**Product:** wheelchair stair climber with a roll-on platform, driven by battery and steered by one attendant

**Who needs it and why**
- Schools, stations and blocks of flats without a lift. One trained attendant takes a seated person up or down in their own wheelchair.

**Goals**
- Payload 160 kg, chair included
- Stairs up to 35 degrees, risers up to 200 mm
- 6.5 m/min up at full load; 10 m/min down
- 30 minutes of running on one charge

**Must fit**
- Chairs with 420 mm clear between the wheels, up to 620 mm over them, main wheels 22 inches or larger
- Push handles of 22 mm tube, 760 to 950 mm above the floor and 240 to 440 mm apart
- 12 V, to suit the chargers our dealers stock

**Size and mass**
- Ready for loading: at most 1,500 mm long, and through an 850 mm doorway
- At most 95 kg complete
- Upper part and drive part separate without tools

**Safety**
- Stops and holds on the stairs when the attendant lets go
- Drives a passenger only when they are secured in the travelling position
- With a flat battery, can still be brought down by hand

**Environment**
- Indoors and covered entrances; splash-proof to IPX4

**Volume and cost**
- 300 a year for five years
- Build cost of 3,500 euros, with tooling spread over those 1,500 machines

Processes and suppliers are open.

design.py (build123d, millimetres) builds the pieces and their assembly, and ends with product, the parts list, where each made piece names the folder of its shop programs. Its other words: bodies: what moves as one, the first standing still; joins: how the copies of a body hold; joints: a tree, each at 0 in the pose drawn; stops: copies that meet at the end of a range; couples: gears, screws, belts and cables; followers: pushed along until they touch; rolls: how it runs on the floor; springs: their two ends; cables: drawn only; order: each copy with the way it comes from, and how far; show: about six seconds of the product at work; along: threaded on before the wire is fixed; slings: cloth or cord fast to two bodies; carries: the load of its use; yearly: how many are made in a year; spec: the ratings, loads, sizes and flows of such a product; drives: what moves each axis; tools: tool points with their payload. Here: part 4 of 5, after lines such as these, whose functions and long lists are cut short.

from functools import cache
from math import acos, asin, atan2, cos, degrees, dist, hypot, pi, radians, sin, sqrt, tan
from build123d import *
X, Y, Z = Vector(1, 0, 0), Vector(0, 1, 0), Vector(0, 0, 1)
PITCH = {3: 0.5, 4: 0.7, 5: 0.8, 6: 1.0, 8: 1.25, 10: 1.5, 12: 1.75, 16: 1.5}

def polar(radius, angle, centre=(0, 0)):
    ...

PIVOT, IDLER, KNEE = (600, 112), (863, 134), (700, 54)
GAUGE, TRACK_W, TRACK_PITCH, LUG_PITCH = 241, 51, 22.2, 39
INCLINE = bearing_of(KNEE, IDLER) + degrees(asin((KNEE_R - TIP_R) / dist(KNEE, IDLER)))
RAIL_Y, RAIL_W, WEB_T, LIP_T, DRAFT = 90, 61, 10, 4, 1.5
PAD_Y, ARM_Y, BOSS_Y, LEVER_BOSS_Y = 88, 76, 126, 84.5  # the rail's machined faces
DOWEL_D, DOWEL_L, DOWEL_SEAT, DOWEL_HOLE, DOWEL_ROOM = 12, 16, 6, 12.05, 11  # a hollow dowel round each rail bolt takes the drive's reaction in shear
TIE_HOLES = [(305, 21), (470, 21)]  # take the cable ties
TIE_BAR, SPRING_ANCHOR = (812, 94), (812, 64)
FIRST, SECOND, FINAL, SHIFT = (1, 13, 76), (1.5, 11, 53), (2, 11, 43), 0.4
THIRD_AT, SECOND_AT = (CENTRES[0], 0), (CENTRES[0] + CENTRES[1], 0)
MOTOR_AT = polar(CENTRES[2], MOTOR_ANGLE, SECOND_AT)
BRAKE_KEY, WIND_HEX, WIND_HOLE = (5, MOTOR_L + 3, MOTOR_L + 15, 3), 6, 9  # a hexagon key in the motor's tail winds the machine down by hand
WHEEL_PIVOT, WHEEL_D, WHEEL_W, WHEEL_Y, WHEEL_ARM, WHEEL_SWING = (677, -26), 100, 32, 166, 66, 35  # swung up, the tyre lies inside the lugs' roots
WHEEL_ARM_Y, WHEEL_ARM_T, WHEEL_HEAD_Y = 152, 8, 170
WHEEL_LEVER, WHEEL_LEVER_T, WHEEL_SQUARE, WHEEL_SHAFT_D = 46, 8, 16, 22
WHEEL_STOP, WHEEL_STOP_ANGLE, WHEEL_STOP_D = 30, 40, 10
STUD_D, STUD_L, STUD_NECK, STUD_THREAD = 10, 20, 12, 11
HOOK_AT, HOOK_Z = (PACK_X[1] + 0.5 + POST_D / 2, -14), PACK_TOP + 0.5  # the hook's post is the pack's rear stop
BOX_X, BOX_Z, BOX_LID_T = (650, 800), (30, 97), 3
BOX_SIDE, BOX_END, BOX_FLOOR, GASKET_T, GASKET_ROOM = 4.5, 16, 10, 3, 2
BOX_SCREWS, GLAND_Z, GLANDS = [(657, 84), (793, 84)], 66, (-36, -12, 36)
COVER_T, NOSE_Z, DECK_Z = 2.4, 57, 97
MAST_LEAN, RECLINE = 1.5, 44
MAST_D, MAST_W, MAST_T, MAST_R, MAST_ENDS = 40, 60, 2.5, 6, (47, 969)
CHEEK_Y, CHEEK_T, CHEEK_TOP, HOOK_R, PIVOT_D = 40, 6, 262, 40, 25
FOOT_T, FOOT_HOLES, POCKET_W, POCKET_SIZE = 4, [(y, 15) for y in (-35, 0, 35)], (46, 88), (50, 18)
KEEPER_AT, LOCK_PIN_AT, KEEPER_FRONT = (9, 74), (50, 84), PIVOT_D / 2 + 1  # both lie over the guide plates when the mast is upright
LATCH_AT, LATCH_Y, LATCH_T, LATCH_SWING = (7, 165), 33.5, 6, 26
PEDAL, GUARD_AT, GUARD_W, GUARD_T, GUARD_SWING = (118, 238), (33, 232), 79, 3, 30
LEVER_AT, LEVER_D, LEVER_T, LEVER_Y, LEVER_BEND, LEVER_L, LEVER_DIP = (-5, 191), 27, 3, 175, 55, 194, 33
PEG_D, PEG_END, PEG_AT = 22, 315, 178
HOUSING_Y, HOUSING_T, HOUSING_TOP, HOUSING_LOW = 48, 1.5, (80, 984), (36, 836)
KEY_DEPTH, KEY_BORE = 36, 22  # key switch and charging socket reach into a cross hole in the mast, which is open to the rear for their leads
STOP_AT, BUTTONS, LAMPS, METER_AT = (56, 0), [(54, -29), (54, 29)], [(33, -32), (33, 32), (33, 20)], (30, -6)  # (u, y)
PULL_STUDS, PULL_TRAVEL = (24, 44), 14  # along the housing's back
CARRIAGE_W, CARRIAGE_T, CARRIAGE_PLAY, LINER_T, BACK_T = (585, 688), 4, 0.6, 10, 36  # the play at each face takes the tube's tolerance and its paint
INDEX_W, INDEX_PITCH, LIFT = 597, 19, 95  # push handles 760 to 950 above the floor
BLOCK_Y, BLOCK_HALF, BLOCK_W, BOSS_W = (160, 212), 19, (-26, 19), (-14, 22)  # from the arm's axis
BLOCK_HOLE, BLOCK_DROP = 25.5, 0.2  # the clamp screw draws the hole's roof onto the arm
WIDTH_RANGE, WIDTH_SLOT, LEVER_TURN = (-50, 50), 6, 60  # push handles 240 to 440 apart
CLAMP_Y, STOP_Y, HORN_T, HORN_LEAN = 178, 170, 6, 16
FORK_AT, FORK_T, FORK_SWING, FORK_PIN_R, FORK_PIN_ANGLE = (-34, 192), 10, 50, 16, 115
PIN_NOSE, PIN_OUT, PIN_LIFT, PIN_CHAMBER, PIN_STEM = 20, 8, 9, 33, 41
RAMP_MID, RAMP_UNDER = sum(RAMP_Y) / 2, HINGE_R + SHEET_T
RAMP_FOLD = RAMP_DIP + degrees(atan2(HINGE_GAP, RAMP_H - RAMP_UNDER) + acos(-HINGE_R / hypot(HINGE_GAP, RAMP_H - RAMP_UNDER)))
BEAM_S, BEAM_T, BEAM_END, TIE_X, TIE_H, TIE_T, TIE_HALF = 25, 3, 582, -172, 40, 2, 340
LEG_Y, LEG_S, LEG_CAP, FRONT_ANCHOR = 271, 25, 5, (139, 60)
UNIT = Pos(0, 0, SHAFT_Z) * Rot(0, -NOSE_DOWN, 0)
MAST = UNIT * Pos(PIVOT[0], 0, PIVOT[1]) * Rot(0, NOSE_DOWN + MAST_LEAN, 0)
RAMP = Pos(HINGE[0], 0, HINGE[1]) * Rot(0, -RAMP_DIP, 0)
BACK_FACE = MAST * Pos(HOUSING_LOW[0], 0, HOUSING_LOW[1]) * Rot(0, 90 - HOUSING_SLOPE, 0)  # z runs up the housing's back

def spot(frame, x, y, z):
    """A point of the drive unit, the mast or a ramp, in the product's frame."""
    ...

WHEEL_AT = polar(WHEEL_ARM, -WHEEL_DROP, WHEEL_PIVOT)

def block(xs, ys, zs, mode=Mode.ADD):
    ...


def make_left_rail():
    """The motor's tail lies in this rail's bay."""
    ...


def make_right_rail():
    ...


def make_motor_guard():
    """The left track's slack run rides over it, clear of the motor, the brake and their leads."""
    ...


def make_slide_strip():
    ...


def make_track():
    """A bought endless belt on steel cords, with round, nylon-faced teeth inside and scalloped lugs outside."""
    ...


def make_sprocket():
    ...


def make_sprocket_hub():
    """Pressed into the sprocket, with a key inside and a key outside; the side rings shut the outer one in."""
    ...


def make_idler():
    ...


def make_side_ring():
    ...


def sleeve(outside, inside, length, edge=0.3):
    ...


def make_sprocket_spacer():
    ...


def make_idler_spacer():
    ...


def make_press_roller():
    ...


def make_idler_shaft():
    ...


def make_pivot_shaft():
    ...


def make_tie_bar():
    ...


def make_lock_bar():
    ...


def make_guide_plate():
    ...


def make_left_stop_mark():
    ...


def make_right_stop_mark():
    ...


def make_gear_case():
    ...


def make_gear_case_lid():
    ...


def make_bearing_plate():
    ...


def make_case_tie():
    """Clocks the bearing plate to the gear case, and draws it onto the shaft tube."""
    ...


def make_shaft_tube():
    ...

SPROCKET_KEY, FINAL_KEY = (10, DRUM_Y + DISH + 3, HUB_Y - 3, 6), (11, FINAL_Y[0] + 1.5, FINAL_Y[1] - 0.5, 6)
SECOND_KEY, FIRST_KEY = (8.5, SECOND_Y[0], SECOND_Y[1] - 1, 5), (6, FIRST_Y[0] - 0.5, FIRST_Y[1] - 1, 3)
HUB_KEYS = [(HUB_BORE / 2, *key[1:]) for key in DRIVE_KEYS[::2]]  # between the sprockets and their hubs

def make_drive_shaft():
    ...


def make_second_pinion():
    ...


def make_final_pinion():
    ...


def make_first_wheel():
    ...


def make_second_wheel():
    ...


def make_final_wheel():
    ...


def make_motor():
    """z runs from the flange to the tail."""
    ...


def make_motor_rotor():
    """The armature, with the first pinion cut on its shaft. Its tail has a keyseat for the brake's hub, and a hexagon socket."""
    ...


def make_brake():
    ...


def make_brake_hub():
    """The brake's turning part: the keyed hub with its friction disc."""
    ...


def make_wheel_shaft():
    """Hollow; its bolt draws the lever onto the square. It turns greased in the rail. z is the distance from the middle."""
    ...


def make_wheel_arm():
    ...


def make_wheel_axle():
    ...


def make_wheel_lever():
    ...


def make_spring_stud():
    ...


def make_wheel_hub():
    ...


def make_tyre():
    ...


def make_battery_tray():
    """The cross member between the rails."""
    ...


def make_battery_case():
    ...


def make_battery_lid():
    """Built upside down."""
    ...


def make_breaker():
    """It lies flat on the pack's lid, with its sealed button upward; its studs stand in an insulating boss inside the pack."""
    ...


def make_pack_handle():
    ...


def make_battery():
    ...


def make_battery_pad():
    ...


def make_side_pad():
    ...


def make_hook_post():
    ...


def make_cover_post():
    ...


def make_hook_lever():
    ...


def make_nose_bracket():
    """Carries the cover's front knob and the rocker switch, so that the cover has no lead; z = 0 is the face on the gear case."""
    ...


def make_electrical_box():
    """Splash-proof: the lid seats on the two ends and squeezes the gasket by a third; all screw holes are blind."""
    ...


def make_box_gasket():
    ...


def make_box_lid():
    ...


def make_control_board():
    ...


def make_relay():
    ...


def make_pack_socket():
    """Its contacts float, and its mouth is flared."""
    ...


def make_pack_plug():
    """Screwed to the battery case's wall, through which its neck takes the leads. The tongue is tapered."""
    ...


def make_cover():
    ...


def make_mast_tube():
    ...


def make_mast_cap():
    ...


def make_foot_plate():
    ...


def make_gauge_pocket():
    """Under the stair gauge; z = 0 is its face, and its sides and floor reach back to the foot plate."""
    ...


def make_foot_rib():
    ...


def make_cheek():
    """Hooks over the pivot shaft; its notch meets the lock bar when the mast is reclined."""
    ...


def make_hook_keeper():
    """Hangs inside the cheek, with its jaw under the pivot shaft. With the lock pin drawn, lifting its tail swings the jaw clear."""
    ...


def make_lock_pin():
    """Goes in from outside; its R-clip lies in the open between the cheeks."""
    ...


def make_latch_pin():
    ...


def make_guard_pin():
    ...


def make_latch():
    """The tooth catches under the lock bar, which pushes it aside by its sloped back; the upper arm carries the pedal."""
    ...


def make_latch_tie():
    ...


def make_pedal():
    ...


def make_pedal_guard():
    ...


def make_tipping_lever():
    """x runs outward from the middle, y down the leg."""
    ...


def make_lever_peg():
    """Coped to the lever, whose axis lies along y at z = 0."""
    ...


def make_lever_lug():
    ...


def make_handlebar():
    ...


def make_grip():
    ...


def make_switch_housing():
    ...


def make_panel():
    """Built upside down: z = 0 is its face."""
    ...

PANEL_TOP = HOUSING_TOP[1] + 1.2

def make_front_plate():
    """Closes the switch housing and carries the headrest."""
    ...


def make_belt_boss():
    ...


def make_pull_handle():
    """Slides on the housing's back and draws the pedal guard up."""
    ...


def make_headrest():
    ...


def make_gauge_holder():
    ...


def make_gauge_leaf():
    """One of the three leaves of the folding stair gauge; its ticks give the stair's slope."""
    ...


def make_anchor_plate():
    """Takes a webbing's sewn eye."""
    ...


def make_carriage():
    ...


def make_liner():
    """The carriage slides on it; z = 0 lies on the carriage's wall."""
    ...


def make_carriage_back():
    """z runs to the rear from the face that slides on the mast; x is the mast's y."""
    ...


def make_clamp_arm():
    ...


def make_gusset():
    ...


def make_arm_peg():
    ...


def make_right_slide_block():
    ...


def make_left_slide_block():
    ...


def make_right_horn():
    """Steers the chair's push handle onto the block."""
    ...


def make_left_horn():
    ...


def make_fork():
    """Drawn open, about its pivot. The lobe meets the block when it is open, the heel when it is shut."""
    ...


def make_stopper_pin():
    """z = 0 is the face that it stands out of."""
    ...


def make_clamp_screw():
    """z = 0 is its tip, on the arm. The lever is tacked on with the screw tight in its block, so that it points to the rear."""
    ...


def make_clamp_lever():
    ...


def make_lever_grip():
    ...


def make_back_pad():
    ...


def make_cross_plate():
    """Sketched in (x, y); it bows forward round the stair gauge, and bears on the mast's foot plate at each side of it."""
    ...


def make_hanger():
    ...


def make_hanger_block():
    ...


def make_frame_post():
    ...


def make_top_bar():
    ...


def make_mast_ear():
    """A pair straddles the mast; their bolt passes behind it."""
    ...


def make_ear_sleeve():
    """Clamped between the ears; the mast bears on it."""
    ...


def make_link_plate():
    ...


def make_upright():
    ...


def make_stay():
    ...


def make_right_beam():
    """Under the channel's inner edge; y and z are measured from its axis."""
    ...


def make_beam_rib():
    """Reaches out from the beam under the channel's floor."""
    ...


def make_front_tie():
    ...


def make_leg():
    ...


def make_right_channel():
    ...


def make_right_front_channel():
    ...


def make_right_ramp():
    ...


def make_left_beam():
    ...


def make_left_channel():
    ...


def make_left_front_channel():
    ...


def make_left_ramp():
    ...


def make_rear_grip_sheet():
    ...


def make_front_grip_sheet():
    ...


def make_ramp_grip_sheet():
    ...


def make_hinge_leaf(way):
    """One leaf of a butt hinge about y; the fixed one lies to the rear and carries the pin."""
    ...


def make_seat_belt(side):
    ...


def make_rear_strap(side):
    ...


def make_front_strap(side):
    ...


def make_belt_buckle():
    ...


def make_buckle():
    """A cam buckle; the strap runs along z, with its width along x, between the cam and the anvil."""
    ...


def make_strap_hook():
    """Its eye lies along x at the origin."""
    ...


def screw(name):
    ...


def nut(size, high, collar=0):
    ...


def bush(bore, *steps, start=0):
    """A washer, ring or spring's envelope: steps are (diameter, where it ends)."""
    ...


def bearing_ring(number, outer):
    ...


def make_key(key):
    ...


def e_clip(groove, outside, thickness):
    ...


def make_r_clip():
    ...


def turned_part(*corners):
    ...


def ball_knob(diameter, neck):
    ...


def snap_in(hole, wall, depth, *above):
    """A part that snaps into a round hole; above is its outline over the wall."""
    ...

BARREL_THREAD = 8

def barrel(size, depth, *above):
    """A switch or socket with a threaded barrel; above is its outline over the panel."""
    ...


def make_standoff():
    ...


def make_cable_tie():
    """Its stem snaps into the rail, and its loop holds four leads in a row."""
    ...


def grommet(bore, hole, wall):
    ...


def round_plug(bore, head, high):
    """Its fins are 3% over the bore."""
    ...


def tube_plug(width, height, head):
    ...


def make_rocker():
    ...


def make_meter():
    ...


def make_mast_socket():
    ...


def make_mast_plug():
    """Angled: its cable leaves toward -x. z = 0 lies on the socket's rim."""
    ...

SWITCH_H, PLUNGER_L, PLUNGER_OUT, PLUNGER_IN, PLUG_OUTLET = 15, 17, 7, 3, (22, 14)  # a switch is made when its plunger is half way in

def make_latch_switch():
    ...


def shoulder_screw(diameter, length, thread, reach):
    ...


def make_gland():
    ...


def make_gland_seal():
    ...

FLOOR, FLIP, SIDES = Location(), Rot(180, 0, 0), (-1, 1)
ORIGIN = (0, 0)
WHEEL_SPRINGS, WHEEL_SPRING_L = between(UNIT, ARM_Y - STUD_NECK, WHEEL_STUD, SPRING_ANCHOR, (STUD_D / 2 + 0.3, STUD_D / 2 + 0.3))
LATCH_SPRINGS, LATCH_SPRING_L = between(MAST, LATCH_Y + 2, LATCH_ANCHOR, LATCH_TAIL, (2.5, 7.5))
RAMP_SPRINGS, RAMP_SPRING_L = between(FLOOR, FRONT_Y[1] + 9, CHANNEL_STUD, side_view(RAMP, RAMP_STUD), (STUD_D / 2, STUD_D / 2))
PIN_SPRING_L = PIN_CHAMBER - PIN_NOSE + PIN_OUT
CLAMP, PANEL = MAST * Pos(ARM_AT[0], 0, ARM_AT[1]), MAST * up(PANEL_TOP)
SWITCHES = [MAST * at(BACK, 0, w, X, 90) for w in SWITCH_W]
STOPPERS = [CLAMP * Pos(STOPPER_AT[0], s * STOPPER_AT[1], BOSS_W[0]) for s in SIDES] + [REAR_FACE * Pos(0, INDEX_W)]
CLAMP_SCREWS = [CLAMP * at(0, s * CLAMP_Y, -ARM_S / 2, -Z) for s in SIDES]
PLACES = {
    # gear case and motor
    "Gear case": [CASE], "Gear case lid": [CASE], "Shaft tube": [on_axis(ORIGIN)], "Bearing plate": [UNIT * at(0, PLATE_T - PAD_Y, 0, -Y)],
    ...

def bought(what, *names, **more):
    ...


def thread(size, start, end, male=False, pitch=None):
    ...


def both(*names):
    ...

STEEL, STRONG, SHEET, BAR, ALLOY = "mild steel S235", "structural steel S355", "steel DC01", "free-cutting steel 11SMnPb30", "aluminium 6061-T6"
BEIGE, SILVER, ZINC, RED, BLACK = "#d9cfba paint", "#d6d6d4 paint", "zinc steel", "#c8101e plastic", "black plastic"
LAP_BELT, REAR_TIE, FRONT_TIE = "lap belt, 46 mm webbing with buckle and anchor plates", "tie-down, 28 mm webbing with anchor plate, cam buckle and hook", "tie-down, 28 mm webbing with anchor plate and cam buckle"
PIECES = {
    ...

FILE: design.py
    **bought("foam grip for 22 mm tube", "Grip", finish="black rubber", material="foam", grams=25), **bought("vinyl grip for 20 x 4 flat bar", "Lever grip", finish="#f03c1e plastic", material="TPE"),
    **bought("rubber ferrule 22", "Peg cap", finish="black rubber", material="rubber"), **bought("finned tube plug 25", "Peg plug", finish=BLACK, material="TPE"),
    **bought("finned tube plug 27", "Lever plug", finish="#d9cfba plastic", material="TPE"),
    **{name: {"bought": f"grommet {size}", "finish": "black rubber", "material": "rubber"} for name, size in (("Loom grommet", "15 x 20 x 2.5"), ("Lead grommet", "4 x 7 x 2.5"))},
    **bought("snap-in cord grip for 7 mm cable, 20 mm hole", "Cord grip", finish=BLACK, material="TPE"), **bought("tube plug 40 x 25", "Tie cap", finish=BLACK, material="HDPE"), **bought("tube plug 25 x 25", "Leg cap", finish=BLACK, material="HDPE"),
    **bought("butt hinge 140 x 48", "Fixed leaf", "Ramp leaf", finish="stainless steel", material="stainless steel 304"),
    **bought(LAP_BELT, *both("seat belt"), finish="#26262a fabric", material="fabric", flexible=True), **bought(LAP_BELT, "Belt buckle", finish="black paint", material=STEEL),
    **bought(REAR_TIE, *both("rear strap"), finish="#b80f22 fabric", material="fabric", flexible=True), **bought(REAR_TIE, "Strap hook", finish="black paint", material=STEEL),
    **bought(FRONT_TIE, *both("front strap"), finish="#b80f22 fabric", material="fabric", flexible=True), **bought(LAP_BELT, "Belt anchor", finish=ZINC, material=STEEL),
    **bought(REAR_TIE, "Rear buckle", "Rear anchor", finish=ZINC, material=STEEL), **bought(FRONT_TIE, "Front buckle", "Front anchor", finish=ZINC, material=STEEL),
}
PIN_TOP = PIN_NOSE - PIN_OUT + PIN_STEM
for name, size, pitch in (("Stop button", 16, 1), ("Up button", 16, 1), ("Down button", 16, 1), ("Key switch", 19, 1), ("Charge socket", 19, 1), ("Mast socket", 16, 1.5)):
    PIECES[name]["threads"] = [thread(size, (0, 0, 0), (0, 0, -BARREL_THREAD), True, pitch)]
PIECES["Stopper pin"]["threads"] = [thread(5, (0, 0, PIN_TOP), (0, 0, BACK_T - 2), True)]
PIECES["Spring stud"]["threads"] = [thread(6, (0, 0, -STUD_THREAD), (0, 0, -2), True)]
PIECES["Clamp screw"]["threads"] = [thread(10, (0, 0, 0), (0, 0, 14), True)]
PIECES["Hook keeper"]["threads"] = [thread(6, (*KEEPER_AT, 0), (*KEEPER_AT, CHEEK_T))]
PIECES["Wheel lever"]["threads"] = [thread(6, (0, WHEEL_LEVER, 0), (0, WHEEL_LEVER, WHEEL_LEVER_T))]
for s, side in zip(SIDES, ("Left", "Right")):
    PIECES[f"{side} rail"]["threads"] = [thread(6, (*SPRING_ANCHOR, s * (RAIL_Y - ARM_Y)), (*SPRING_ANCHOR, s * (RAIL_Y - ARM_Y - STUD_THREAD - 2)))]
    PIECES[f"{side} slide block"]["threads"] = [thread(10, (0, s * CLAMP_Y, BLOCK_W[0]), (0, s * CLAMP_Y, -BLOCK_HOLE / 2 - BLOCK_DROP))]


def copies(name, shape):
    return [place * shape for place in PLACES[name]]


def screws(name):
    return copies(name, screw(PIECES[name]["bought"]))


def make_wheel_spring():
    return bush(15.4, (23, WHEEL_SPRING_L))


def make_latch_spring():
    return bush(5.2, (8, LATCH_SPRING_L))


def make_ramp_spring():
    return bush(7.6, (10, RAMP_SPRING_L))


def make_pin_spring():
    return bush(5.4, (6.6, PIN_SPRING_L))


def barrel_switch():
    with BuildPart() as switch:
        add(barrel(19, KEY_DEPTH - 7, (17, 0), (17, 2), (13, 3), (13, 16, 2), (9, 16), (9, 24, 2), (0, 24)))
        for y in (-4, 4):
            block((-2.4, 2.4), (y - 0.4, y + 0.4), (-KEY_DEPTH, 7 - KEY_DEPTH))  # terminals
    return switch.part


def push_button():
    return barrel(16, 26, (9, 0), (9, 1), (7, 1), (7, 2, 0.8), (0, 2))


if __name__ == "__main__":
    assembly = Compound(children=[
        *copies("Gear case", make_gear_case()),  # Gear case
        *copies("Gear case lid", make_gear_case_lid()),  # Gear case lid
        *copies("Shaft tube", make_shaft_tube()),  # Shaft tube
        *copies("Bearing plate", make_bearing_plate()),  # Bearing plate
        *copies("Case tie", make_case_tie()),  # Case tie
        *screws("Tie screw"),  # Tie screw
        *copies("Case dowel", bush(0, (4, 16))),  # Case dowel
        *screws("Case screw"),  # Case screw
        *copies("Drive shaft", make_drive_shaft()),  # Drive shaft
        *copies("Final wheel", make_final_wheel()),  # Final wheel
        *copies("Final pinion", make_final_pinion()),  # Final pinion
        *copies("Second wheel", make_second_wheel()),  # Second wheel
        *copies("Second pinion", make_second_pinion()),  # Second pinion
        *copies("First wheel", make_first_wheel()),  # First wheel
        *copies("Sprocket key", make_key(SPROCKET_KEY)),  # Sprocket key
        *copies("Hub key", make_key(HUB_KEYS[1])),  # Hub key
        *copies("Final key", make_key(FINAL_KEY)),  # Final key
        *copies("Second key", make_key(SECOND_KEY)),  # Second key
        *copies("First key", make_key(FIRST_KEY)),  # First key
        *copies("Drive bearing inner", bearing_ring(6204, False)),  # Drive bearing inner
        *copies("Idler bearing inner", bearing_ring(6002, False)),  # Idler bearing inner
        *copies("Final bearing inner", bearing_ring(6002, False)),  # Final bearing inner
        *copies("Second bearing inner", bearing_ring(6000, False)),  # Second bearing inner
        *copies("Drive bearing outer", bearing_ring(6204, True)),  # Drive bearing outer
        *copies("Idler bearing outer", bearing_ring(6002, True)),  # Idler bearing outer
        *copies("Final bearing outer", bearing_ring(6002, True)),  # Final bearing outer
        *copies("Second bearing outer", bearing_ring(6000, True)),  # Second bearing outer
        *copies("Motor", make_motor()),  # Motor
        *copies("Motor rotor", make_motor_rotor()),  # Motor rotor
        *screws("Motor screw"),  # Motor screw
        *copies("Brake", make_brake()),  # Brake
        *copies("Brake hub", make_brake_hub()),  # Brake hub
        *copies("Brake key", make_key(BRAKE_KEY)),  # Brake key
        *screws("Brake screw"),  # Brake screw
        *copies("Nose bracket", make_nose_bracket()),  # Nose bracket
        *copies("Knob nut", bush(6, (8.7, 0), (11, 4), start=-0.9)),  # Knob nut
        *screws("Bracket screw"),  # Bracket screw
        *copies("Left rail", make_left_rail()),  # Left rail
        *copies("Right rail", make_right_rail()),  # Right rail
        *screws("Rail bolt"),  # Rail bolt
        *copies("Rail washer", bush(8.4, (20, 2))),  # Rail washer
        *copies("Rail dowel", sleeve(DOWEL_D, 8.5, DOWEL_L, 0.5)),  # Rail dowel
        *copies("Motor guard", make_motor_guard()),  # Motor guard
        *screws("Guard screw"),  # Guard screw
        *copies("Left stop mark", make_left_stop_mark()),  # Left stop mark
        *copies("Right stop mark", make_right_stop_mark()),  # Right stop mark
        *screws("Mark screw"),  # Mark screw
        *copies("Slide strip", make_slide_strip()),  # Slide strip
        *screws("Strip screw"),  # Strip screw
        *copies("Track", make_track()),  # Track
        *copies("Sprocket", make_sprocket()),  # Sprocket
        *copies("Sprocket hub", make_sprocket_hub()),  # Sprocket hub
        *copies("Sprocket spacer", make_sprocket_spacer()),  # Sprocket spacer
        *copies("Sprocket washer", bush(8.4, (28, 3))),  # Sprocket washer
        *copies("Sprocket lock", bush(8.7, (13.5, 2.5))),  # Sprocket lock
        *screws("Sprocket bolt"),  # Sprocket bolt
        *copies("Side ring", make_side_ring()),  # Side ring
        *screws("Ring screw"),  # Ring screw
        *copies("Idler", make_idler()),  # Idler
        *copies("Idler shaft", make_idler_shaft()),  # Idler shaft
        *copies("Idler spacer", make_idler_spacer()),  # Idler spacer
        *copies("Idler washer", bush(8.4, (20, 2))),  # Idler washer
        *screws("Idler bolt"),  # Idler bolt
        *copies("Tension lock", bush(6.5, (10.8, 1.8))),  # Tension lock
        *screws("Tension screw"),  # Tension screw
        *copies("Cable tie", make_cable_tie()),  # Cable tie
        *copies("Pivot shaft", make_pivot_shaft()),  # Pivot shaft
        *copies("Press roller", make_press_roller()),  # Press roller
        *copies("Roller clip", e_clip(12, 23, 1.3)),  # Roller clip
        *copies("Guide plate", make_guide_plate()),  # Guide plate
        *copies("Tie bar", make_tie_bar()),  # Tie bar
        *copies("Lock bar", make_lock_bar()),  # Lock bar
        *screws("Lock bar bolt"),  # Lock bar bolt
        *copies("Wheel shaft", make_wheel_shaft()),  # Wheel shaft
        *copies("Wheel arm", make_wheel_arm()),  # Wheel arm
        *copies("Wheel axle", make_wheel_axle()),  # Wheel axle
        *copies("Wheel lever", make_wheel_lever()),  # Wheel lever
        *screws("Lever bolt"),  # Lever bolt
        *copies("Lever washer", bush(10.5, (30, 2.5))),  # Lever washer
        *copies("Lever nut", nut(10, 8.4, 3)),  # Lever nut
        *copies("Wheel stop", bush(0, (WHEEL_STOP_D, 24))),  # Wheel stop
        *copies("Wheel hub", make_wheel_hub()),  # Wheel hub
        *copies("Tyre", make_tyre()),  # Tyre
        *copies("Wheel spring", make_wheel_spring()),  # Wheel spring
        *copies("Axle washer", bush(6.4, (18, 1.6))),  # Axle washer
        *screws("Axle screw"),  # Axle screw
        *copies("Spring stud", make_spring_stud()),  # Spring stud
        *copies("Battery tray", make_battery_tray()),  # Battery tray
        *copies("Tray nut", bush(6, (8.7, 0), (11, 4), start=-0.9)),  # Tray nut
        *screws("Tray bolt"),  # Tray bolt
        *copies("Battery case", make_battery_case()),  # Battery case
        *copies("Battery lid", make_battery_lid()),  # Battery lid
        *screws("Pack screw"),  # Pack screw
        *copies("Battery", make_battery()),  # Battery
        *copies("Battery pad", make_battery_pad()),  # Battery pad
        *copies("Side pad", make_side_pad()),  # Side pad
        *copies("Breaker", make_breaker()),  # Breaker
        *copies("Breaker nut", bush(4, (5.4, 0), (7.9, 2), start=-0.9)),  # Breaker nut
        *screws("Breaker screw"),  # Breaker screw
        *copies("Pack handle", make_pack_handle()),  # Pack handle
        *copies("Handle nut", bush(4, (5.4, 0), (7.9, 2), start=-0.9)),  # Handle nut
        *screws("Handle screw"),  # Handle screw
        *copies("Pack socket", make_pack_socket()),  # Pack socket
        *copies("Pack plug", make_pack_plug()),  # Pack plug
        *copies("Plug nut", bush(4, (5.4, 0), (7.9, 2), start=-0.9)),  # Plug nut
        *screws("Plug screw"),  # Plug screw
        *screws("Socket screw"),  # Socket screw
        *copies("Hook post", make_hook_post()),  # Hook post
        *copies("Cover post", make_cover_post()),  # Cover post
        *screws("Post screw"),  # Post screw
        *copies("Hook lever", make_hook_lever()),  # Hook lever
        *copies("Hook washer", bush(8.2, (13, 3))),  # Hook washer
        *copies("Hook screw", shoulder_screw(8, 6.4, 6, 6)),  # Hook screw
        *copies("Electrical box", make_electrical_box()),  # Electrical box
        *copies("Box gasket", make_box_gasket()),  # Box gasket
        *copies("Box lid", make_box_lid()),  # Box lid
        *screws("Lid screw"),  # Lid screw
        *screws("Box screw"),  # Box screw
        *copies("Control board", make_control_board()),  # Control board
        *copies("Standoff", make_standoff()),  # Standoff
        *screws("Board screw"),  # Board screw
        *copies("Power relay", make_relay()),  # Power relay
        *screws("Relay screw"),  # Relay screw
        *copies("Gland", make_gland()),  # Gland
        *copies("Gland seal", make_gland_seal()),  # Gland seal
        *copies("Mast socket", make_mast_socket()),  # Mast socket
        *copies("Socket nut", nut(16, 3)),  # Socket nut
        *copies("Mast plug", make_mast_plug()),  # Mast plug
        *copies("Cover", make_cover()),  # Cover
        *copies("Cover grommet", grommet(6.2, 10, COVER_T)),  # Cover grommet
        *copies("Cover knob", turned_part((0, -14), (3, -14), (3, 0), (8.5, 0), (8.5, 8, 2), (0, 8))),  # Cover knob
        *copies("Rocker switch", make_rocker()),  # Rocker switch
        *copies("Mast tube", make_mast_tube()),  # Mast tube
        *copies("Mast cap", make_mast_cap()),  # Mast cap
        *copies("Foot plate", make_foot_plate()),  # Foot plate
        *copies("Gauge pocket", make_gauge_pocket()),  # Gauge pocket
        *copies("Foot rib", make_foot_rib()),  # Foot rib
        *copies("Cheek", make_cheek()),  # Cheek
        *copies("Hook keeper", make_hook_keeper()),  # Hook keeper
        *copies("Keeper screw", shoulder_screw(8, 6.4, 6, 6)),  # Keeper screw
        *copies("Lock pin", make_lock_pin()),  # Lock pin
        *copies("R-clip", make_r_clip()),  # R-clip
        *copies("Latch", make_latch()),  # Latch
        *copies("Latch tie", make_latch_tie()),  # Latch tie
        *copies("Pedal", make_pedal()),  # Pedal
        *screws("Pedal screw"),  # Pedal screw
        *copies("Latch pin", make_latch_pin()),  # Latch pin
        *copies("Latch clip", e_clip(8, 16, 1)),  # Latch clip
        *copies("Guard pin", make_guard_pin()),  # Guard pin
        *copies("Guard clip", e_clip(4, 9, 0.7)),  # Guard clip
        *copies("Latch spring", make_latch_spring()),  # Latch spring
        *copies("Anchor washer", bush(4.3, (9, 0.8))),  # Anchor washer
        *screws("Anchor screw"),  # Anchor screw
        *copies("Pedal guard", make_pedal_guard()),  # Pedal guard
        *copies("Latch switch", make_latch_switch()),  # Latch switch
        *copies("Switch plunger", bush(0, (6, PLUNGER_L))),  # Switch plunger
        *screws("Switch screw"),  # Switch screw
        *copies("Tipping lever", make_tipping_lever()),  # Tipping lever
        *copies("Lever peg", make_lever_peg()),  # Lever peg
        *copies("Peg cap", turned_part((0, 0), (PEG_D / 2 - 0.4, 0), (PEG_D / 2 - 0.4, -26), (13.5, -26), (17, 6, 5), (0, 6))),  # Peg cap
        *copies("Lever plug", round_plug(LEVER_D - 2 * LEVER_T, LEVER_D, 3)),  # Lever plug
        *copies("Cord grip", grommet(7, 20, FOOT_T)),  # Cord grip
        *copies("Loom grommet", grommet(15, 20, MAST_T)),  # Loom grommet
        *copies("Lead grommet", grommet(4, 7, MAST_T)),  # Lead grommet
        *copies("Lever lug", make_lever_lug()),  # Lever lug
        *copies("Handlebar", make_handlebar()),  # Handlebar
        *copies("Grip", make_grip()),  # Grip
        *copies("Switch housing", make_switch_housing()),  # Switch housing
        *copies("Front plate", make_front_plate()),  # Front plate
        *copies("Belt boss", make_belt_boss()),  # Belt boss
        *copies("Panel", make_panel()),  # Panel
        *copies("Panel nut", bush(4, (5.4, 0), (7.9, 2), start=-0.9)),  # Panel nut
        *screws("Panel screw"),  # Panel screw
        *copies("Stop button", barrel(16, 34, (10, 0), (10, 2), (12, 2), (14, 16, 3), (0, 16))),  # Stop button
        *copies("Up button", push_button()),  # Up button
        *copies("Down button", push_button()),  # Down button
        *copies("Lamp", snap_in(5.1, HOUSING_T, 10, (3.5, 0), (3.5, 1.5, 1.2), (0, 1.5))),  # Lamp
        *copies("Battery gauge", make_meter()),  # Battery gauge
        *copies("Button nut", nut(16, 3)),  # Button nut
        *copies("Barrel nut", nut(19, 3)),  # Barrel nut
        *copies("Key switch", barrel_switch()),  # Key switch
        *copies("Charge socket", barrel_switch()),  # Charge socket
        *copies("Pull handle", make_pull_handle()),  # Pull handle
        *copies("Pull screw", shoulder_screw(6, 4, 4, 8)),  # Pull screw
        *copies("Pull nut", nut(4, 3.2, 1.8)),  # Pull nut
        *copies("Headrest", make_headrest()),  # Headrest
        *copies("Gauge holder", make_gauge_holder()),  # Gauge holder
        *copies("Gauge leaf", make_gauge_leaf()),  # Gauge leaf
        *screws("Gauge screw"),  # Gauge screw
        *copies("Rivet nut", bush(4, (6, 0), start=-7.5)),  # Rivet nut
        *screws("Lift stop"),  # Lift stop
        *copies("Belt anchor", make_anchor_plate()),  # Belt anchor
        *screws("Belt bolt"),  # Belt bolt
        *copies("Left seat belt", make_seat_belt(-1)),  # Left seat belt
        *copies("Right seat belt", make_seat_belt(1)),  # Right seat belt
        *copies("Belt buckle", make_belt_buckle()),  # Belt buckle
        *copies("Belt magnet", bush(0, (10, 3))),  # Belt magnet
        *copies("Carriage", make_carriage()),  # Carriage
        *copies("Liner", make_liner()),  # Liner
        *screws("Liner screw"),  # Liner screw
        *copies("Carriage back", make_carriage_back()),  # Carriage back
        *screws("Carriage screw"),  # Carriage screw
        *copies("Back pad", make_back_pad()),  # Back pad
        *copies("Clamp arm", make_clamp_arm()),  # Clamp arm
        *copies("Arm peg", make_arm_peg()),  # Arm peg
        *copies("Peg plug", round_plug(18, 24.4, 8)),  # Peg plug
        *copies("Gusset", make_gusset()),  # Gusset
        *copies("Left slide block", make_left_slide_block()),  # Left slide block
        *copies("Right slide block", make_right_slide_block()),  # Right slide block
        *copies("Left horn", make_left_horn()),  # Left horn
        *copies("Right horn", make_right_horn()),  # Right horn
        *screws("Width stop"),  # Width stop
        *copies("Fork", make_fork()),  # Fork
        *copies("Fork screw", shoulder_screw(8, 10.4, 6, 10)),  # Fork screw
        *copies("Stopper pin", make_stopper_pin()),  # Stopper pin
        *copies("Pin spring", make_pin_spring()),  # Pin spring
        *copies("Pin nut", nut(5, 4.7)),  # Pin nut
        *copies("Stopper knob", ball_knob(18, 3)),  # Stopper knob
        *copies("Pull knob", ball_knob(30, 16)),  # Pull knob
        *copies("Clamp screw", make_clamp_screw()),  # Clamp screw
        *copies("Clamp lever", make_clamp_lever()),  # Clamp lever
        *copies("Lever grip", make_lever_grip()),  # Lever grip
        *copies("Cross plate", make_cross_plate()),  # Cross plate
        *copies("Hanger", make_hanger()),  # Hanger
        *copies("Hanger block", make_hanger_block()),  # Hanger block
        *copies("Frame post", make_frame_post()),  # Frame post
        *copies("Top bar", make_top_bar()),  # Top bar
        *copies("Mast ear", make_mast_ear()),  # Mast ear
        *copies("Ear bolt", screw("ISO4014 M10x100")),  # Ear bolt
        *copies("Ear sleeve", make_ear_sleeve()),  # Ear sleeve
        *copies("Ear nut", nut(10, 8.4, 3)),  # Ear nut
        *copies("Link plate", make_link_plate()),  # Link plate
        *screws("Post bolt"),  # Post bolt
        *copies("Post nut", nut(8, 6.8, 2.4)),  # Post nut
        *screws("Lug bolt"),  # Lug bolt
        *screws("Strap bolt"),  # Strap bolt
        *copies("Upright", make_upright()),  # Upright
        *copies("Stay", make_stay()),  # Stay
        *screws("Upright bolt"),  # Upright bolt
        *screws("Wall bolt"),  # Wall bolt
        *screws("Beam bolt"),  # Beam bolt
        *screws("Beam screw"),  # Beam screw
        *copies("Left beam", make_left_beam()),  # Left beam
        *copies("Right beam", make_right_beam()),  # Right beam
        *copies("Front tie", make_front_tie()),  # Front tie
        *copies("Tie cap", tube_plug(BEAM_S, TIE_H, 4)),  # Tie cap
        *copies("Beam rib", make_beam_rib()),  # Beam rib
        *copies("Leg", make_leg()),  # Leg
        *copies("Leg cap", tube_plug(LEG_S, LEG_S, LEG_CAP)),  # Leg cap
        *copies("Left channel", make_left_channel()),  # Left channel
        *copies("Right channel", make_right_channel()),  # Right channel
        *copies("Left front channel", make_left_front_channel()),  # Left front channel
        *copies("Right front channel", make_right_front_channel()),  # Right front channel
        *screws("Deck bolt"),  # Deck bolt
        *copies("Deck nut", bush(6, (8.7, 0), (11, 4), start=-0.9)),  # Deck nut
        *copies("Left ramp", make_left_ramp()),  # Left ramp
        *copies("Right ramp", make_right_ramp()),  # Right ramp
        *copies("Fixed leaf", make_hinge_leaf(1)),  # Fixed leaf
        *copies("Ramp leaf", make_hinge_leaf(-1)),  # Ramp leaf
        *copies("Ramp spring", make_ramp_spring()),  # Ramp spring
        *screws("Hinge screw"),  # Hinge screw
        *screws("Ramp screw"),  # Ramp screw
        *copies("Ramp nut", nut(4, 3.2, 1.8)),  # Ramp nut
        *copies("Stud nut", nut(6, 5.2, 1.8)),  # Stud nut
        *copies("Rear grip sheet", make_rear_grip_sheet()),  # Rear grip sheet
        *copies("Front grip sheet", make_front_grip_sheet()),  # Front grip sheet
        *copies("Ramp grip sheet", make_ramp_grip_sheet()),  # Ramp grip sheet
        *copies("Rear anchor", make_anchor_plate()),  # Rear anchor
        *copies("Front anchor", make_anchor_plate()),  # Front anchor
        *screws("Anchor bolt"),  # Anchor bolt
        *copies("Anchor nut", nut(8, 6.8, 2.4)),  # Anchor nut
        *copies("Left rear strap", make_rear_strap(-1)),  # Left rear strap
        *copies("Left front strap", make_front_strap(-1)),  # Left front strap
        *copies("Right rear strap", make_rear_strap(1)),  # Right rear strap
        *copies("Right front strap", make_front_strap(1)),  # Right front strap
        *copies("Strap hook", make_strap_hook()),  # Strap hook
        *copies("Rear buckle", make_buckle()),  # Rear buckle
        *copies("Front buckle", make_buckle()),  # Front buckle
    ])


# ---- Bodies, joins and joints ----
def every(*names):
    return [f"{name}-{k + 1}" for name in names for k in range(len(PLACES[name]))]


def some(name, *numbers):
    return [f"{name}-{k}" for k in numbers]


def half(k, *names):
    """The left (0) or the right (1) copies of pieces that both sides have."""
    return [copy for name in names for n in [len(PLACES[name]) // 2] for copy in every(name)[k * n:(k + 1) * n]]


def kinds(first, last):
    names = list(PLACES)
    return names[names.index(first):names.index(last) + 1]


def aim(frame, way):
    return list((frame * Pos(way)).position - frame.position)


def hinge(name, on, frame, point, axis, **more):
    return {"name": name, "type": "hinge", "on": on, "moves": name, "at": list(spot(frame, *point)), "axis": aim(frame, axis), **more}


def slide(name, on, frame, point, axis, span, **more):
    return {**hinge(name, on, frame, point, axis, range=list(span), **more), "type": "slide"}


def stops(joint, ends, *between):
    return [{"joint": joint, "at": end, "between": list(between)} for end in ends]


def spring(copy, place, length, start, end):
    return {"copy": copy, "from": [start, list(place.position)], "to": [end, list(spot(place, 0, 0, length))]}


def joined(how, base, *others):
    return [[copy, base, how] for copy in others]


def paired(how, a, b):
    return [[p, q, how] for p, q in zip(a, b)]


def xz(point, y=0):
    return point[0], y, point[1]


HANDS = list(enumerate(("left", "right")))
BODIES = {
    "frame": every("Gear case"),
    "track drive": every("Drive shaft", "Sprocket key", "Final key", "Final wheel", "Drive bearing inner", "Sprocket spacer", "Sprocket", "Sprocket hub", "Hub key", "Sprocket washer", "Sprocket lock", "Sprocket bolt") + half(0, "Side ring", "Ring screw"),
    "final pinion": every("Final pinion", "Second key", "Second wheel", "Final bearing inner"), "second pinion": every("Second pinion", "First key", "First wheel", "Second bearing inner"),
    "rotor": every("Motor rotor", "Brake key", "Brake hub"), "battery hook": every("Hook lever"), "latch": every("Latch", "Latch tie", "Pedal", "Pedal screw"), "pedal guard": every("Pedal guard"), "guard pull": every("Pull handle"),
    "recline switch": ["Switch plunger-1"], "latch switch": ["Switch plunger-2"], "height pin": ["Stopper pin-3", "Pin nut-3", "Pull knob-1"],
    "carriage": every(*kinds("Belt buckle", "Gusset")) + ["Pin spring-3"],
}
JOINS = [
    *paired("press", every("Shaft tube") * 2 + every("Case dowel"), every("Bearing plate") + every("Gear case") * 3),
    *paired("press", every("Final wheel", "Second wheel", "First wheel"), every("Drive shaft", "Final pinion", "Second pinion")),
    *paired("press", every("Sprocket hub"), every("Sprocket")),
    *paired("press", every("Drive bearing inner", "Final bearing inner", "Second bearing inner"), [f"{name}-1" for name in ("Drive shaft", "Final pinion", "Second pinion") for _ in SIDES]),
    *joined("press", "Bearing plate-1", *half(0, "Rail dowel")), *joined("press", "Gear case lid-1", *half(1, "Rail dowel")),
    *joined("press", "Idler shaft-1", *every("Idler bearing inner")),  # a light push fit; the idler bolts clamp these rings
    *joined("press", "Battery tray-1", *every("Tray nut")), ["Knob nut-1", "Nose bracket-1", "press"], *joined("press", "Battery lid-1", *every("Handle nut", "Breaker nut")),
    *joined("glue", "Battery lid-1", *every("Battery pad")[:4]), *joined("glue", "Battery case-1", *some("Battery pad", 5, 6), *every("Side pad")), ["Box gasket-1", "Electrical box-1", "glue"],
    *joined("press", "Battery case-1", *every("Plug nut")), *joined("snap", "Left rail-1", *every("Cable tie")), *joined("snap", "Cover-1", *every("Cover grommet")), ["Rocker switch-1", "Nose bracket-1", "snap"],
    *paired("press", every("Gland seal"), every("Gland")),  # the gland's cap squeezes it onto both leads
    ["Mast plug-1", "Mast socket-1", "press"],  # it latches, and lets go when its sleeve is pulled
    *joined("crimp", "Mast tube-1", *every("Rivet nut")),  # the bulge that setting raises behind the wall is left off
    ["Headrest-1", "Front plate-1", "glue"], ["Back pad-1", "Carriage-1", "glue"],  # both are on hook-and-loop tape, and pull off
    *joined("weld", "Mast tube-1", *every("Mast cap", "Foot plate", "Foot rib", "Front plate", "Belt boss")), *joined("weld", "Foot plate-1", *every("Cheek", "Gauge pocket")), *joined("weld", "Foot rib-1", *every("Cheek")),
    *paired("weld", every("Tipping lever"), every("Cheek")), *paired("weld", every("Lever peg", "Lever lug"), every("Tipping lever") * 2), ["Handlebar-1", "Mast cap-1", "weld"], ["Switch housing-1", "Front plate-1", "weld"],
    *paired("press", every("Peg cap", "Lever plug"), every("Lever peg", "Tipping lever")), ["Cord grip-1", "Foot rib-1", "snap"], *joined("snap", "Mast tube-1", *every("Loom grommet", "Lead grommet")),
    *joined("glue", "Handlebar-1", *every("Grip")), *joined("press", "Panel-1", *every("Panel nut")), *joined("snap", "Panel-1", *every("Lamp", "Battery gauge")),
    *joined("glue", "Latch tie-1", *every("Latch")),  # it is shut in between its shoulders, and set in retaining compound
    *paired("clamp", every("R-clip"), every("Lock pin")), *paired("clamp", every("Front buckle", "Rear buckle"), every(*both("front strap", "rear strap"))),
    *paired("magnet", every("Belt buckle"), every("Belt magnet")), *joined("glue", "Carriage back-1", *every("Belt magnet")),
    *joined("weld", "Carriage-1", *every("Clamp arm", "Gusset")), *paired("weld", every("Arm peg", *both("horn"), "Clamp lever"), every("Clamp arm", *both("slide block"), "Clamp screw")),
    *paired("press", every("Peg plug", "Lever grip", "Leg cap", "Tie cap"), every("Arm peg", "Clamp lever", "Leg") + every("Front tie") * 2),
    *joined("weld", "Cross plate-1", *every("Hanger", "Hanger block", "Frame post")), *joined("weld", "Top bar-1", *every("Frame post", "Mast ear")), *joined("weld", "Front tie-1", *every(*both("beam"), "Leg")),
    *(join for k, beam in enumerate(every(*both("beam"))) for join in joined("press", beam, *half(k, "Deck nut")) + joined("weld", beam, *half(k, "Beam rib"))),
    *paired("glue", every("Rear grip sheet", "Front grip sheet", "Ramp grip sheet"), every(*both("channel", "front channel", "ramp"))),
]
JOINTS = [
    hinge("track drive", "frame", UNIT, xz(ORIGIN), Y), hinge("final pinion", "frame", UNIT, xz(THIRD_AT), Y), hinge("second pinion", "frame", UNIT, xz(SECOND_AT), Y), hinge("rotor", "frame", UNIT, xz(MOTOR_AT), Y),
    hinge("battery hook", "frame", UNIT, (*HOOK_AT, HOOK_Z), Z, holds_by=["Hook washer-1", "Hook lever-1"]),
    hinge("mast", "frame", UNIT, xz(PIVOT), Y, range=[0, RECLINE], after={"guard pull": PULL_TRAVEL, "latch": LATCH_SWING}, holds_by=["Latch-1", "Lock bar-1"]),  # upright, it stands on the platform's legs
    hinge("latch", "mast", MAST, xz(LATCH_AT), Y, range=[0, LATCH_SWING]), hinge("pedal guard", "mast", MAST, xz(GUARD_AT), -Y, range=[0, GUARD_SWING], holds_by="hand"),
    slide("guard pull", "mast", BACK_FACE, (0, 0, PULL_STUDS[0]), Z, (0, PULL_TRAVEL), holds_by="hand"),
    slide("recline switch", "mast", SWITCHES[0], (0, 0, SWITCH_H), Z, (-5, 0)), slide("latch switch", "mast", SWITCHES[1], (0, 0, SWITCH_H), Z, (PLUNGER_IN - 5, PLUNGER_IN)),
    slide("carriage", "mast", MAST, (0, 0, INDEX_W), Z, (-LIFT, LIFT), after={"height pin": PIN_LIFT}, holds_by=["Stopper pin-3", "Mast tube-1"]), slide("height pin", "carriage", STOPPERS[2], (0, 0, 0), Z, (0, PIN_LIFT)),
]

STOPS = [*stops("mast", [RECLINE], "Cheek-1", "Lock bar-1"), *stops("latch", (0, LATCH_SWING), "Latch-1", "Guard pin-1"), *stops("guard pull", [0], "Pull handle-1", "Pull screw-2"),
         *stops("guard pull", [PULL_TRAVEL], "Pull handle-1", "Pull screw-1"), *stops("carriage", [-LIFT], "Liner-1", "Lift stop-1"), *stops("carriage", [LIFT], "Liner-1", "Lift stop-2"),
         *stops("height pin", [0], "Pin nut-3", "Carriage back-1"), *stops("height pin", [PIN_LIFT], "Stopper pin-3", "Carriage back-1")]
COUPLES = [{"follows": follows, "drive": drive, "ratio": -stage[2] / stage[1], "between": between} for follows, drive, stage, between in (
    ("final pinion", "track drive", FINAL, every("Final pinion", "Final wheel")), ("second pinion", "final pinion", SECOND, every("Second pinion", "Second wheel")), ("rotor", "second pinion", FIRST, every("Motor rotor", "First wheel")))]
COUPLES.append({"follows": "pedal guard", "drive": "guard pull", "ratio": GUARD_SWING / PULL_TRAVEL, "cable": True})
SPRINGS = [spring("Pin spring-3", PLACES["Pin spring"][2], PIN_SPRING_L, "height pin", "carriage")]
for k, side in HANDS:
    s, n, name = SIDES[k], k + 1, side.title()
    idler, roller, arm, wheel, clamp, lever, fork, stopper, ramp = (f"{side} {part}" for part in ("idler", "roller", "wheel arm", "wheel", "clamp", "clamp lever", "fork", "stopper", "ramp"))
    slide_block = f"{name} slide block-1"
    BODIES |= {
        idler: half(k, "Idler", "Idler bearing outer") + some("Side ring", 5 + 2 * k, 6 + 2 * k) + some("Ring screw", *range(13 + 6 * k, 19 + 6 * k)), roller: half(k, "Press roller"),
        arm: half(k, *kinds("Wheel shaft", "Lever nut"), "Axle washer", "Axle screw") + some("Spring stud", n), wheel: half(k, "Wheel hub", "Tyre"),
        clamp: [slide_block, f"{name} horn-1", f"Pin spring-{n}", *half(k, "Width stop", "Fork screw")], lever: half(k, "Clamp screw", "Clamp lever", "Lever grip"), fork: half(k, "Fork"),
        stopper: [f"Stopper pin-{n}", f"Pin nut-{n}", f"Stopper knob-{n}"], ramp: [f"{name} ramp-1", f"Spring stud-{n + 6}", f"Stud nut-{n + 2}", *half(k, "Ramp leaf", "Ramp screw", "Ramp nut", "Ramp grip sheet")],
        f"{side} strap hook": half(k, "Strap hook"),
    }
    JOINS += [*joined("press", f"Idler-{n}", *half(k, "Idler bearing outer")), *joined("weld", f"Wheel arm-{n}", *half(k, "Wheel shaft", "Wheel axle")), [f"Wheel stop-{n}", f"{name} rail-1", "press"]]
    JOINTS += [
        hinge(idler, "frame", UNIT, xz(IDLER, s * GAUGE / 2), Y), hinge(roller, "frame", UNIT, xz(PIVOT, s * GAUGE / 2), Y),
        hinge(arm, "frame", UNIT, xz(WHEEL_PIVOT, s * WHEEL_ARM_Y), -Y, range=[0, WHEEL_SWING]), hinge(wheel, arm, UNIT, xz(WHEEL_AT, s * WHEEL_Y), Y),
        slide(clamp, "carriage", CLAMP, (0, s * CLAMP_Y, 0), Y * s, WIDTH_RANGE, after={lever: LEVER_TURN}, holds_by=[f"Clamp screw-{n}", f"Clamp arm-{n}"]),
        {**hinge(lever, clamp, CLAMP_SCREWS[k], (0, 0, 0), Z, range=[0, LEVER_TURN]), "type": "screw", "pitch": PITCH[10]},  # so much frees the block; it has no stop there
        hinge(fork, clamp, CLAMP, (FORK_AT[0], s * FORK_AT[1], BOSS_W[0]), Z * s, range=[0, FORK_SWING], after={stopper: PIN_LIFT}, holds_by=[f"Stopper pin-{n}", f"Fork-{n}"]),
        slide(stopper, clamp, STOPPERS[k], (0, 0, 0), Z, (0, PIN_LIFT)), hinge(ramp, "mast", RAMP, (0, s * RAMP_MID, 0), Y, range=[0, RAMP_FOLD]),
        hinge(f"{side} strap hook", "mast", PLACES["Strap hook"][k], (0, 0, 0), X, slack=True),
    ]
    STOPS += [*stops(arm, (0, WHEEL_SWING), f"Wheel lever-{n}", f"Wheel stop-{n}"), *stops(clamp, WIDTH_RANGE, f"Width stop-{n}", f"Clamp arm-{n}"), *stops(lever, [0], f"Clamp screw-{n}", f"Clamp arm-{n}"),
              *stops(fork, (0, FORK_SWING), f"Fork-{n}", slide_block), *stops(stopper, [0], f"Pin nut-{n}", slide_block), *stops(stopper, [PIN_LIFT], f"Stopper pin-{n}", slide_block),
              *stops(ramp, (0, RAMP_FOLD), f"{name} ramp-1", f"{name} front channel-1")]
    COUPLES += [{"follows": idler, "drive": "track drive", "between": half(k, "Idler", "Sprocket"), "belt": f"Track-{n}"},
                {"follows": roller, "drive": "track drive", "between": half(k, "Press roller", "Sprocket"), "belt": f"Track-{n}", "crossed": True}]
    SPRINGS += [spring(f"Wheel spring-{n}", WHEEL_SPRINGS[k], WHEEL_SPRING_L, arm, "frame"), spring(f"Latch spring-{n}", LATCH_SPRINGS[k], LATCH_SPRING_L, "mast", "latch"),
                spring(f"Ramp spring-{n}", RAMP_SPRINGS[k], RAMP_SPRING_L, "mast", ramp), spring(f"Pin spring-{n}", PLACES["Pin spring"][k], PIN_SPRING_L, stopper, clamp)]
BODIES["mast"] = [copy for copy in every(*kinds("Mast tube", "Front buckle")) + some("Spring stud", 5, 6) if not any(copy in body for body in BODIES.values())]


# ---- Order of assembly ----
def place_of(copy):
    name, number = copy.rsplit("-", 1)
    return PLACES[name][int(number) - 1]


def named(what):
    return what if isinstance(what, list) else every(what) if what in PLACES else [what]


def first(what):
    return [{"put": named(what)}]


def bring(what, way, travel, frame=FLOOR):
    return [{"put": named(what), "from": aim(frame, Vector(way).normalized()), "travel": travel}]


def steered(what, frame, *moves):
    return [{"put": named(what), "path": [aim(frame, Vector(move)) for move in moves]}]


def fit(travel, *whats, way=Z):
    """Each copy comes along its own axis; copies that come the same way share a step."""
    steps = []
    for what in whats:
        ways = {}
        for copy in named(what):
            ways.setdefault(tuple(round(c, 6) + 0 for c in aim(place_of(copy), way)), []).append(copy)
        steps += [{"put": together, "from": list(direction), "travel": travel} for direction, together in ways.items()]
    return steps


def sideways(travel, *whats, inside=False):
    """Left copies come from the left and right ones from the right, or each from between the two."""
    return [step for what in whats for k, s in enumerate(SIDES) for step in bring(half(k, what), Y * (-s if inside else s), travel)]


def group(name, *steps):
    return [{"group": name, "steps": [step for part in steps for step in part]}]


def bearing(name, n):
    return [f"{name} bearing inner-{n}", f"{name} bearing outer-{n}"]


def geared(name, shaft, key, wheel, way, *bearings):
    """The wheel is pressed on first; then each bearing (name, number), by its inner ring."""
    return group(name, first(shaft), fit(12, key, way=X), bring(wheel, way, 100), *(bring(bearing(kind, n), Y * SIDES[n - 1], 70) for kind, n in bearings))


def drum_face(drum, face):
    """A side ring and its screws; drums count from the left sprocket, faces from the inner one."""
    k = 2 * drum + face
    return fit(20, some("Side ring", k + 1), some("Ring screw", *range(3 * k + 1, 3 * k + 4)))


def stopper_steps(n, knob):
    return fit(60, some("Pin spring", n), some("Stopper pin", n), way=-Z) + fit(30, some("Pin nut", n), knob)


GEARBOX = [
    *first("Gear case"), *bring("Case dowel", Y, 30), *bring("Shaft tube", -Y, 30), *bring("Case tie", -Y, 30), *fit(50, "Tie screw-2"),
    *geared("first stage", "Second pinion", "First key", "First wheel", -Y, ("Second", 1), ("Second", 2)), *geared("second stage", "Final pinion", "Second key", "Second wheel", -Y, ("Final", 1), ("Final", 2)),
    *geared("output shaft", "Drive shaft", "Final key", "Final wheel", Y, ("Drive", 2)),
    *group("gear train", first("@second stage"), bring("@first stage", X, 60, UNIT), bring("@output shaft", -X, 60, UNIT)), *bring("@gear train", Y, 230),
    *group("case lid", first("Gear case lid"), fit(20, half(1, "Rail dowel"))), *bring("@case lid", Y, 90), *fit(50, "Case screw"),
    *group("nose bracket", first("Nose bracket"), fit(12, "Knob nut"), fit(30, "Rocker switch")), *bring("@nose bracket", Z, 40, UNIT), *fit(15, "Bracket screw"),
    *bring(bearing("Drive", 1), -Y, 70), *group("bearing plate", first("Bearing plate"), fit(20, half(0, "Rail dowel"))), *bring("@bearing plate", -Y, 80), *fit(30, "Tie screw-1"),
    *bring(every("Motor", "Motor rotor"), -Y, 170), *fit(150, "Motor screw"), *fit(12, "Brake key", way=X), *bring(every("Brake", "Brake hub"), -Y, 40), *fit(30, "Brake screw"),
]
RAILS = [step for k, side in HANDS for step in group(
    f"{side} rail", first(f"{side.title()} rail"), fit(30, half(k, "Wheel stop"), way=-Z), fit(30, some("Spring stud", k + 3)),
    bring(half(k, "Slide strip"), xz(polar(1, INCLINE / 2 - 90)), 40, UNIT), fit(30, half(k, "Strip screw")), bring(f"{side.title()} stop mark", Y * SIDES[k], 70), fit(70, half(k, "Mark screw")))]
FRAME = [
    *group("tray", first("Battery tray"), fit(15, "Tray nut", "Hook post", "Cover post", "Pack socket"), fit(20, "Post screw", "Socket screw")),
    *group("box", first("Electrical box"), fit(30, "Gland", "Gland seal"), fit(70, "Standoff", "Power relay", "Relay screw", "Control board", "Board screw"), fit(20, "Box gasket")),
    *group("guide frame", first("Pivot shaft"), bring("Guide plate-2", Y, 110), bring("Tie bar", -Y, 150), bring("Lock bar", -Y, 60), bring("@box", -Y, 110), bring("Guide plate-1", -Y, 110), fit(30, "Lock bar bolt", "Box screw")),
    *RAILS, *bring("@right rail", Y, 80), *fit(70, half(1, "Rail washer"), half(1, "Rail bolt")), *bring("@tray", -Y, 240), *fit(70, half(1, "Tray bolt")), *bring("@guide frame", -Y, 300), *bring("Idler shaft", -Y, 300),
    *bring("@left rail", -Y, 90), *fit(70, half(0, "Rail washer"), half(0, "Rail bolt"), half(0, "Tray bolt")), *fit(25, "Cable tie"), *bring("Motor guard", Z, 40, UNIT), *fit(20, "Guard screw"),
    # the leads are laid and connected before the box is shut
    *group("box lid", first("Box lid"), fit(20, "Mast socket", "Socket nut")), *steered("@box lid", UNIT, Z * 45, -X * 170, Z * 60), *fit(30, "Lid screw"),
    *fit(60, "Tension lock", "Tension screw", "Press roller"), *fit(25, "Roller clip", way=-X), *fit(60, "Sprocket spacer"), *fit(12, "Sprocket key", way=X),
]
for k, side in HANDS:
    out, n = Y * SIDES[k], k + 1
    FRAME += [
        *group(f"{side} sprocket", first(half(k, "Sprocket")), group(f"{side} sprocket hub", first(half(k, "Sprocket hub")), fit(12, half(k, "Hub key"), way=X)),
               bring(f"@{side} sprocket hub", -out, 60), drum_face(k, 0)), *bring(f"@{side} sprocket", out, 70), *fit(40, half(k, "Sprocket washer"), half(k, "Sprocket lock"), half(k, "Sprocket bolt")),
        *group(f"{side} idler", first(half(k, "Idler")), bring(bearing("Idler", 2 * k + 1), -out, 30), bring(half(k, "Idler spacer"), out, 60), bring(bearing("Idler", 2 * k + 2), out, 40), drum_face(2 + k, 0)),
        *bring(f"@{side} idler", out, 70), *fit(40, half(k, "Idler washer"), half(k, "Idler bolt")),
        {"put": half(k, "Track"), "in_place": "wound"},  # with the idler slack, the endless track is worked on from the side
        *drum_face(k, 1), *drum_face(2 + k, 1),
        *group(f"{side} wheel bracket", first(half(k, "Wheel shaft")), bring(half(k, "Wheel arm"), -out, 100), bring(half(k, "Wheel axle"), out, 30), bring(half(k, "Wheel hub", "Tyre"), out, 50),
               fit(25, half(k, "Axle washer"), half(k, "Axle screw"))), *bring(f"@{side} wheel bracket", out, 100),
        *group(f"{side} wheel lever", first(half(k, "Wheel lever")), fit(20, some("Spring stud", n))), *bring(f"@{side} wheel lever", -out, 30),
        *fit(130, half(k, "Lever bolt")), *fit(25, half(k, "Lever washer"), half(k, "Lever nut")), *bring(half(k, "Wheel spring"), -out, 40),
    ]
FRAME += [
    *group("pack lid", first("Battery lid"), bring(every("Battery pad")[:4], -Z, 30, UNIT), fit(15, "Breaker nut", "Handle nut", "Breaker", "Breaker screw", "Pack handle", "Handle screw")),
    *group("battery pack", first("Battery case"), fit(15, "Plug nut"), bring("Pack plug", X, 20, UNIT), fit(40, "Plug screw"), bring(some("Battery pad", 5, 6), Z, 110, UNIT), bring("Side pad", Z, 110, UNIT),
           bring("Battery-1", Z, 110, UNIT), bring("Battery-2", Z, 110, UNIT), bring("@pack lid", Z, 50, UNIT), fit(15, "Pack screw")),
    *bring("@battery pack", Z, 130, UNIT), *fit(30, "Hook lever", "Hook washer", "Hook screw"),
]
HANDLE = group(
    "handle unit", first("Mast tube"), fit(20, "Mast cap", "Foot plate", "Front plate", "Belt boss"), bring("Foot rib", -Z, 60, MAST), sideways(30, "Cheek"), bring("Gauge pocket", -X, 30, MAST),
    *(group(f"{side} tipping lever", first(half(k, "Tipping lever")), bring(half(k, "Lever lug"), -Y * SIDES[k], 70), fit(30, half(k, "Lever peg"))) + bring(f"@{side} tipping lever", Y * SIDES[k], 30) for k, side in HANDS),
    bring("Handlebar", Z, 40, MAST), bring("Switch housing", X, 110, MAST), fit(40, "Peg cap", "Lever plug", "Cord grip", "Lead grommet"), fit(20, "Loom grommet", "Rivet nut"),
    [{"put": [f"Grip-{n}"], "along": "Handlebar-1"} for n in (1, 2)], fit(30, "Latch switch"), fit(30, "Switch plunger", "Switch screw"),
    fit(25, "Anchor washer", "Anchor screw"), bring("Latch spring", X, 130, MAST), group("latch", first("Latch-1"), bring("Latch tie", Y, 20), bring("Pedal", Y, 20), bring("Latch-2", Y, 20), fit(25, "Pedal screw")), bring("@latch", X, 130, MAST), steered("Latch pin", MAST, -Y * 97, -Z * 220), steered("Guard pin-1", MAST, -Y * 97, (120, 0, 120)),
    bring("Pedal guard", Z, 70, MAST), fit(110, "Guard pin-2"), fit(20, "Latch clip", "Guard clip", way=-X),
    bring("Barrel nut", (0.1, 0, 1), 130, MAST), fit(50, "Key switch", "Charge socket"), bring("Pull handle", X, 30, BACK_FACE), fit(20, "Pull screw"), fit(10, "Pull nut"),
    group("panel", first("Panel"), fit(12, "Panel nut"), fit(50, "Stop button", "Up button", "Down button", "Lamp", "Battery gauge", "Button nut")), bring("@panel", Z, 60, MAST), fit(15, "Panel screw"),
    fit(30, "Gauge holder", *every("Gauge leaf"), "Gauge screw"),
    *(group(f"{side} clamp", first(f"{side.title()} slide block"), bring(f"{side.title()} horn", -Y * SIDES[k], 30), fit(60, some("Pin spring", k + 1), some("Stopper pin", k + 1), way=-Z),
            fit(30, some("Pin nut", k + 1), half(k, "Stopper knob")), bring(half(k, "Fork"), -Z, 30, MAST), fit(30, half(k, "Fork screw")),
            group(f"{side} clamp lever", first(half(k, "Clamp screw")), fit(20, half(k, "Clamp lever"), way=X), [{"put": half(k, "Lever grip"), "along": f"Clamp lever-{k + 1}"}]), bring(f"@{side} clamp lever", -Z, 30, MAST)) for k, side in HANDS),
    group("carriage", first("Carriage"), fit(30, "Clamp arm", "Arm peg"), fit(20, "Gusset"), bring("Liner", X, 80, MAST), fit(80, "Liner screw"), fit(30, "Back pad"),
          *(bring(f"@{side} clamp", Y * SIDES[k], 130) for k, side in HANDS), fit(20, "Width stop", "Peg plug")),
    group("carriage back", first("Carriage back"), stopper_steps(3, "Pull knob"), fit(10, "Belt magnet")),
    bring("@carriage", -X, 100, MAST), bring("@carriage back", X, 60, MAST), fit(25, "Carriage screw"), fit(15, "Lift stop"), bring("Headrest", -X, 30, MAST),
    *(bring([f"{side.title()} seat belt-1", *half(k, "Belt anchor", "Belt buckle")], (0.3, SIDES[k], 0), 60, MAST) for k, side in HANDS), fit(25, "Belt bolt"))
PLATFORM = group(
    "platform", group("hanger frame", first("Cross plate"), bring("Hanger", -Z, 20), bring("Hanger block", -Z, 40), bring("Frame post", Z, 20), bring("Top bar", Z, 50), bring("Mast ear", X, 40)),
    first("Front tie"), bring(every(*both("beam")), X, 30), bring("Leg", -Z, 30), sideways(30, "Beam rib"), fit(35, "Deck nut"), fit(30, "Leg cap", "Tie cap", "Beam screw"), bring(every(*both("channel")), Z, 50), bring(every(*both("front channel")), Z, 50), fit(60, "Deck bolt"),
    bring("Rear grip sheet", Z, 40), bring("Front grip sheet", Z, 40), sideways(30, "Upright", "Stay", inside=True), fit(40, "Wall bolt", "Beam bolt"), bring("@hanger frame", Z, 260), fit(25, "Upright bolt"),
    fit(25, some("Spring stud", 5, 6)), fit(20, some("Stud nut", 1, 2)),
    *(group(f"{side} ramp", first(f"{side.title()} ramp"), fit(40, half(k, "Ramp grip sheet")), bring(half(k, "Ramp leaf", "Fixed leaf"), Z, 40, RAMP), fit(20, half(k, "Ramp screw"), half(k, "Ramp nut"), some("Spring stud", k + 7), some("Stud nut", k + 3)))
      + bring(f"@{side} ramp", (-1, 0, 1), 60) for k, side in HANDS),
    fit(30, "Hinge screw"), sideways(30, "Ramp spring"),
    *(bring([f"{side.title()} rear strap-1", *half(k, "Rear anchor", "Rear buckle", "Strap hook")], Y * SIDES[k], 80)
      + bring([f"{side.title()} front strap-1", *half(k, "Front anchor", "Front buckle")], Z, 90) for k, side in HANDS), fit(55, "Strap bolt", "Anchor bolt"), fit(35, "Anchor nut", some("Post nut", 3, 6)))
ORDER = [
    *GEARBOX, *FRAME, *HANDLE, *bring("@handle unit", Z, 160, MAST), *(step for k, s in enumerate(SIDES) for step in steered(half(k, "Hook keeper"), MAST, X * 19.5, (4, 0, 22), (60, 0, 4), (16, -10 * s, 0), Z * 54, (42, 0, 74), X * 120)),
    *fit(30, "Keeper screw", "Lock pin"), *steered("R-clip", MAST, X * 50, (150, 0, 135)), *fit(25, "Mast plug"),
    *group("cover", first("Cover"), fit(30, "Cover grommet")), *steered("@cover", UNIT, Z * 25, -X * 420, Z * 200), *fit(30, "Cover knob"),
    *PLATFORM, *steered("@platform", FLOOR, -X * 120, Z * 200, -X * 200), *bring("Ear sleeve", X, 40), *fit(110, "Ear bolt"), *fit(25, "Ear nut"), *sideways(30, "Link plate"), *fit(30, "Post bolt", "Lug bolt"), *fit(20, some("Post nut", 1, 2, 4, 5)),
]


def cable(d, finish, *runs):
    """Runs are (body, frame, corners); each corner is rounded to four diameters."""
    points = [(body, spot(frame, *p)) for body, frame, row in runs for p in row]
    legs = [b - a for (_, a), (_, b) in zip(points, points[1:])]
    through = [(*points[0], legs[0])]
    for (body, corner), before, after in zip(points[1:], legs, legs[1:]):
        reach = min(max(4 * d * tan(radians(before.get_angle(after) / 2)), d), 0.48 * before.length, 0.48 * after.length)
        through += [(body, corner - before.normalized() * reach, before), (body, corner + after.normalized() * reach, after)]
    return {"d": d, "finish": finish, "through": [[body, list(p), list(way.normalized())] for body, p, way in through + [(*points[-1], legs[-1])]]}


def in_unit(d, finish, *points):
    return cable(d, finish, ("frame", UNIT, points))


def on_mast(d, *points):
    return cable(d, SHEATH, ("mast", MAST, points))


def panel_lead(finish, u, y, depth, loop):
    """From a part on the panel to the loom's end under the stop button."""
    end = (STOP_AT[0] + (u - STOP_AT[0]) / 6, y / 6)
    return cable(1.4, finish, ("mast", MAST, [(u, y, PANEL_TOP - depth), (u, y, PANEL_TOP - loop), (*end, PANEL_TOP - loop), (*end, PANEL_TOP - 34)]))


def through_gland(y):
    return [(BOX_X[0] - 42, y, GLAND_Z), (BOX_X[0] + BOX_END + 4, y, GLAND_Z)]


def along_rail(k):
    """Between the battery pack and the left rail, as the kth lead from below in the two ties."""
    y, z = 3.8 - RAIL_Y, TIE_HOLES[0][1] + 4.5 * (k - 1.5)
    return [(280, y, z), (524, y, z)]


def over_rail(k):
    """Down from the motor's top into the ties, inboard of the track."""
    return [(204, 3.8 - RAIL_Y, 33 + 5 * k), *along_rail(k)]
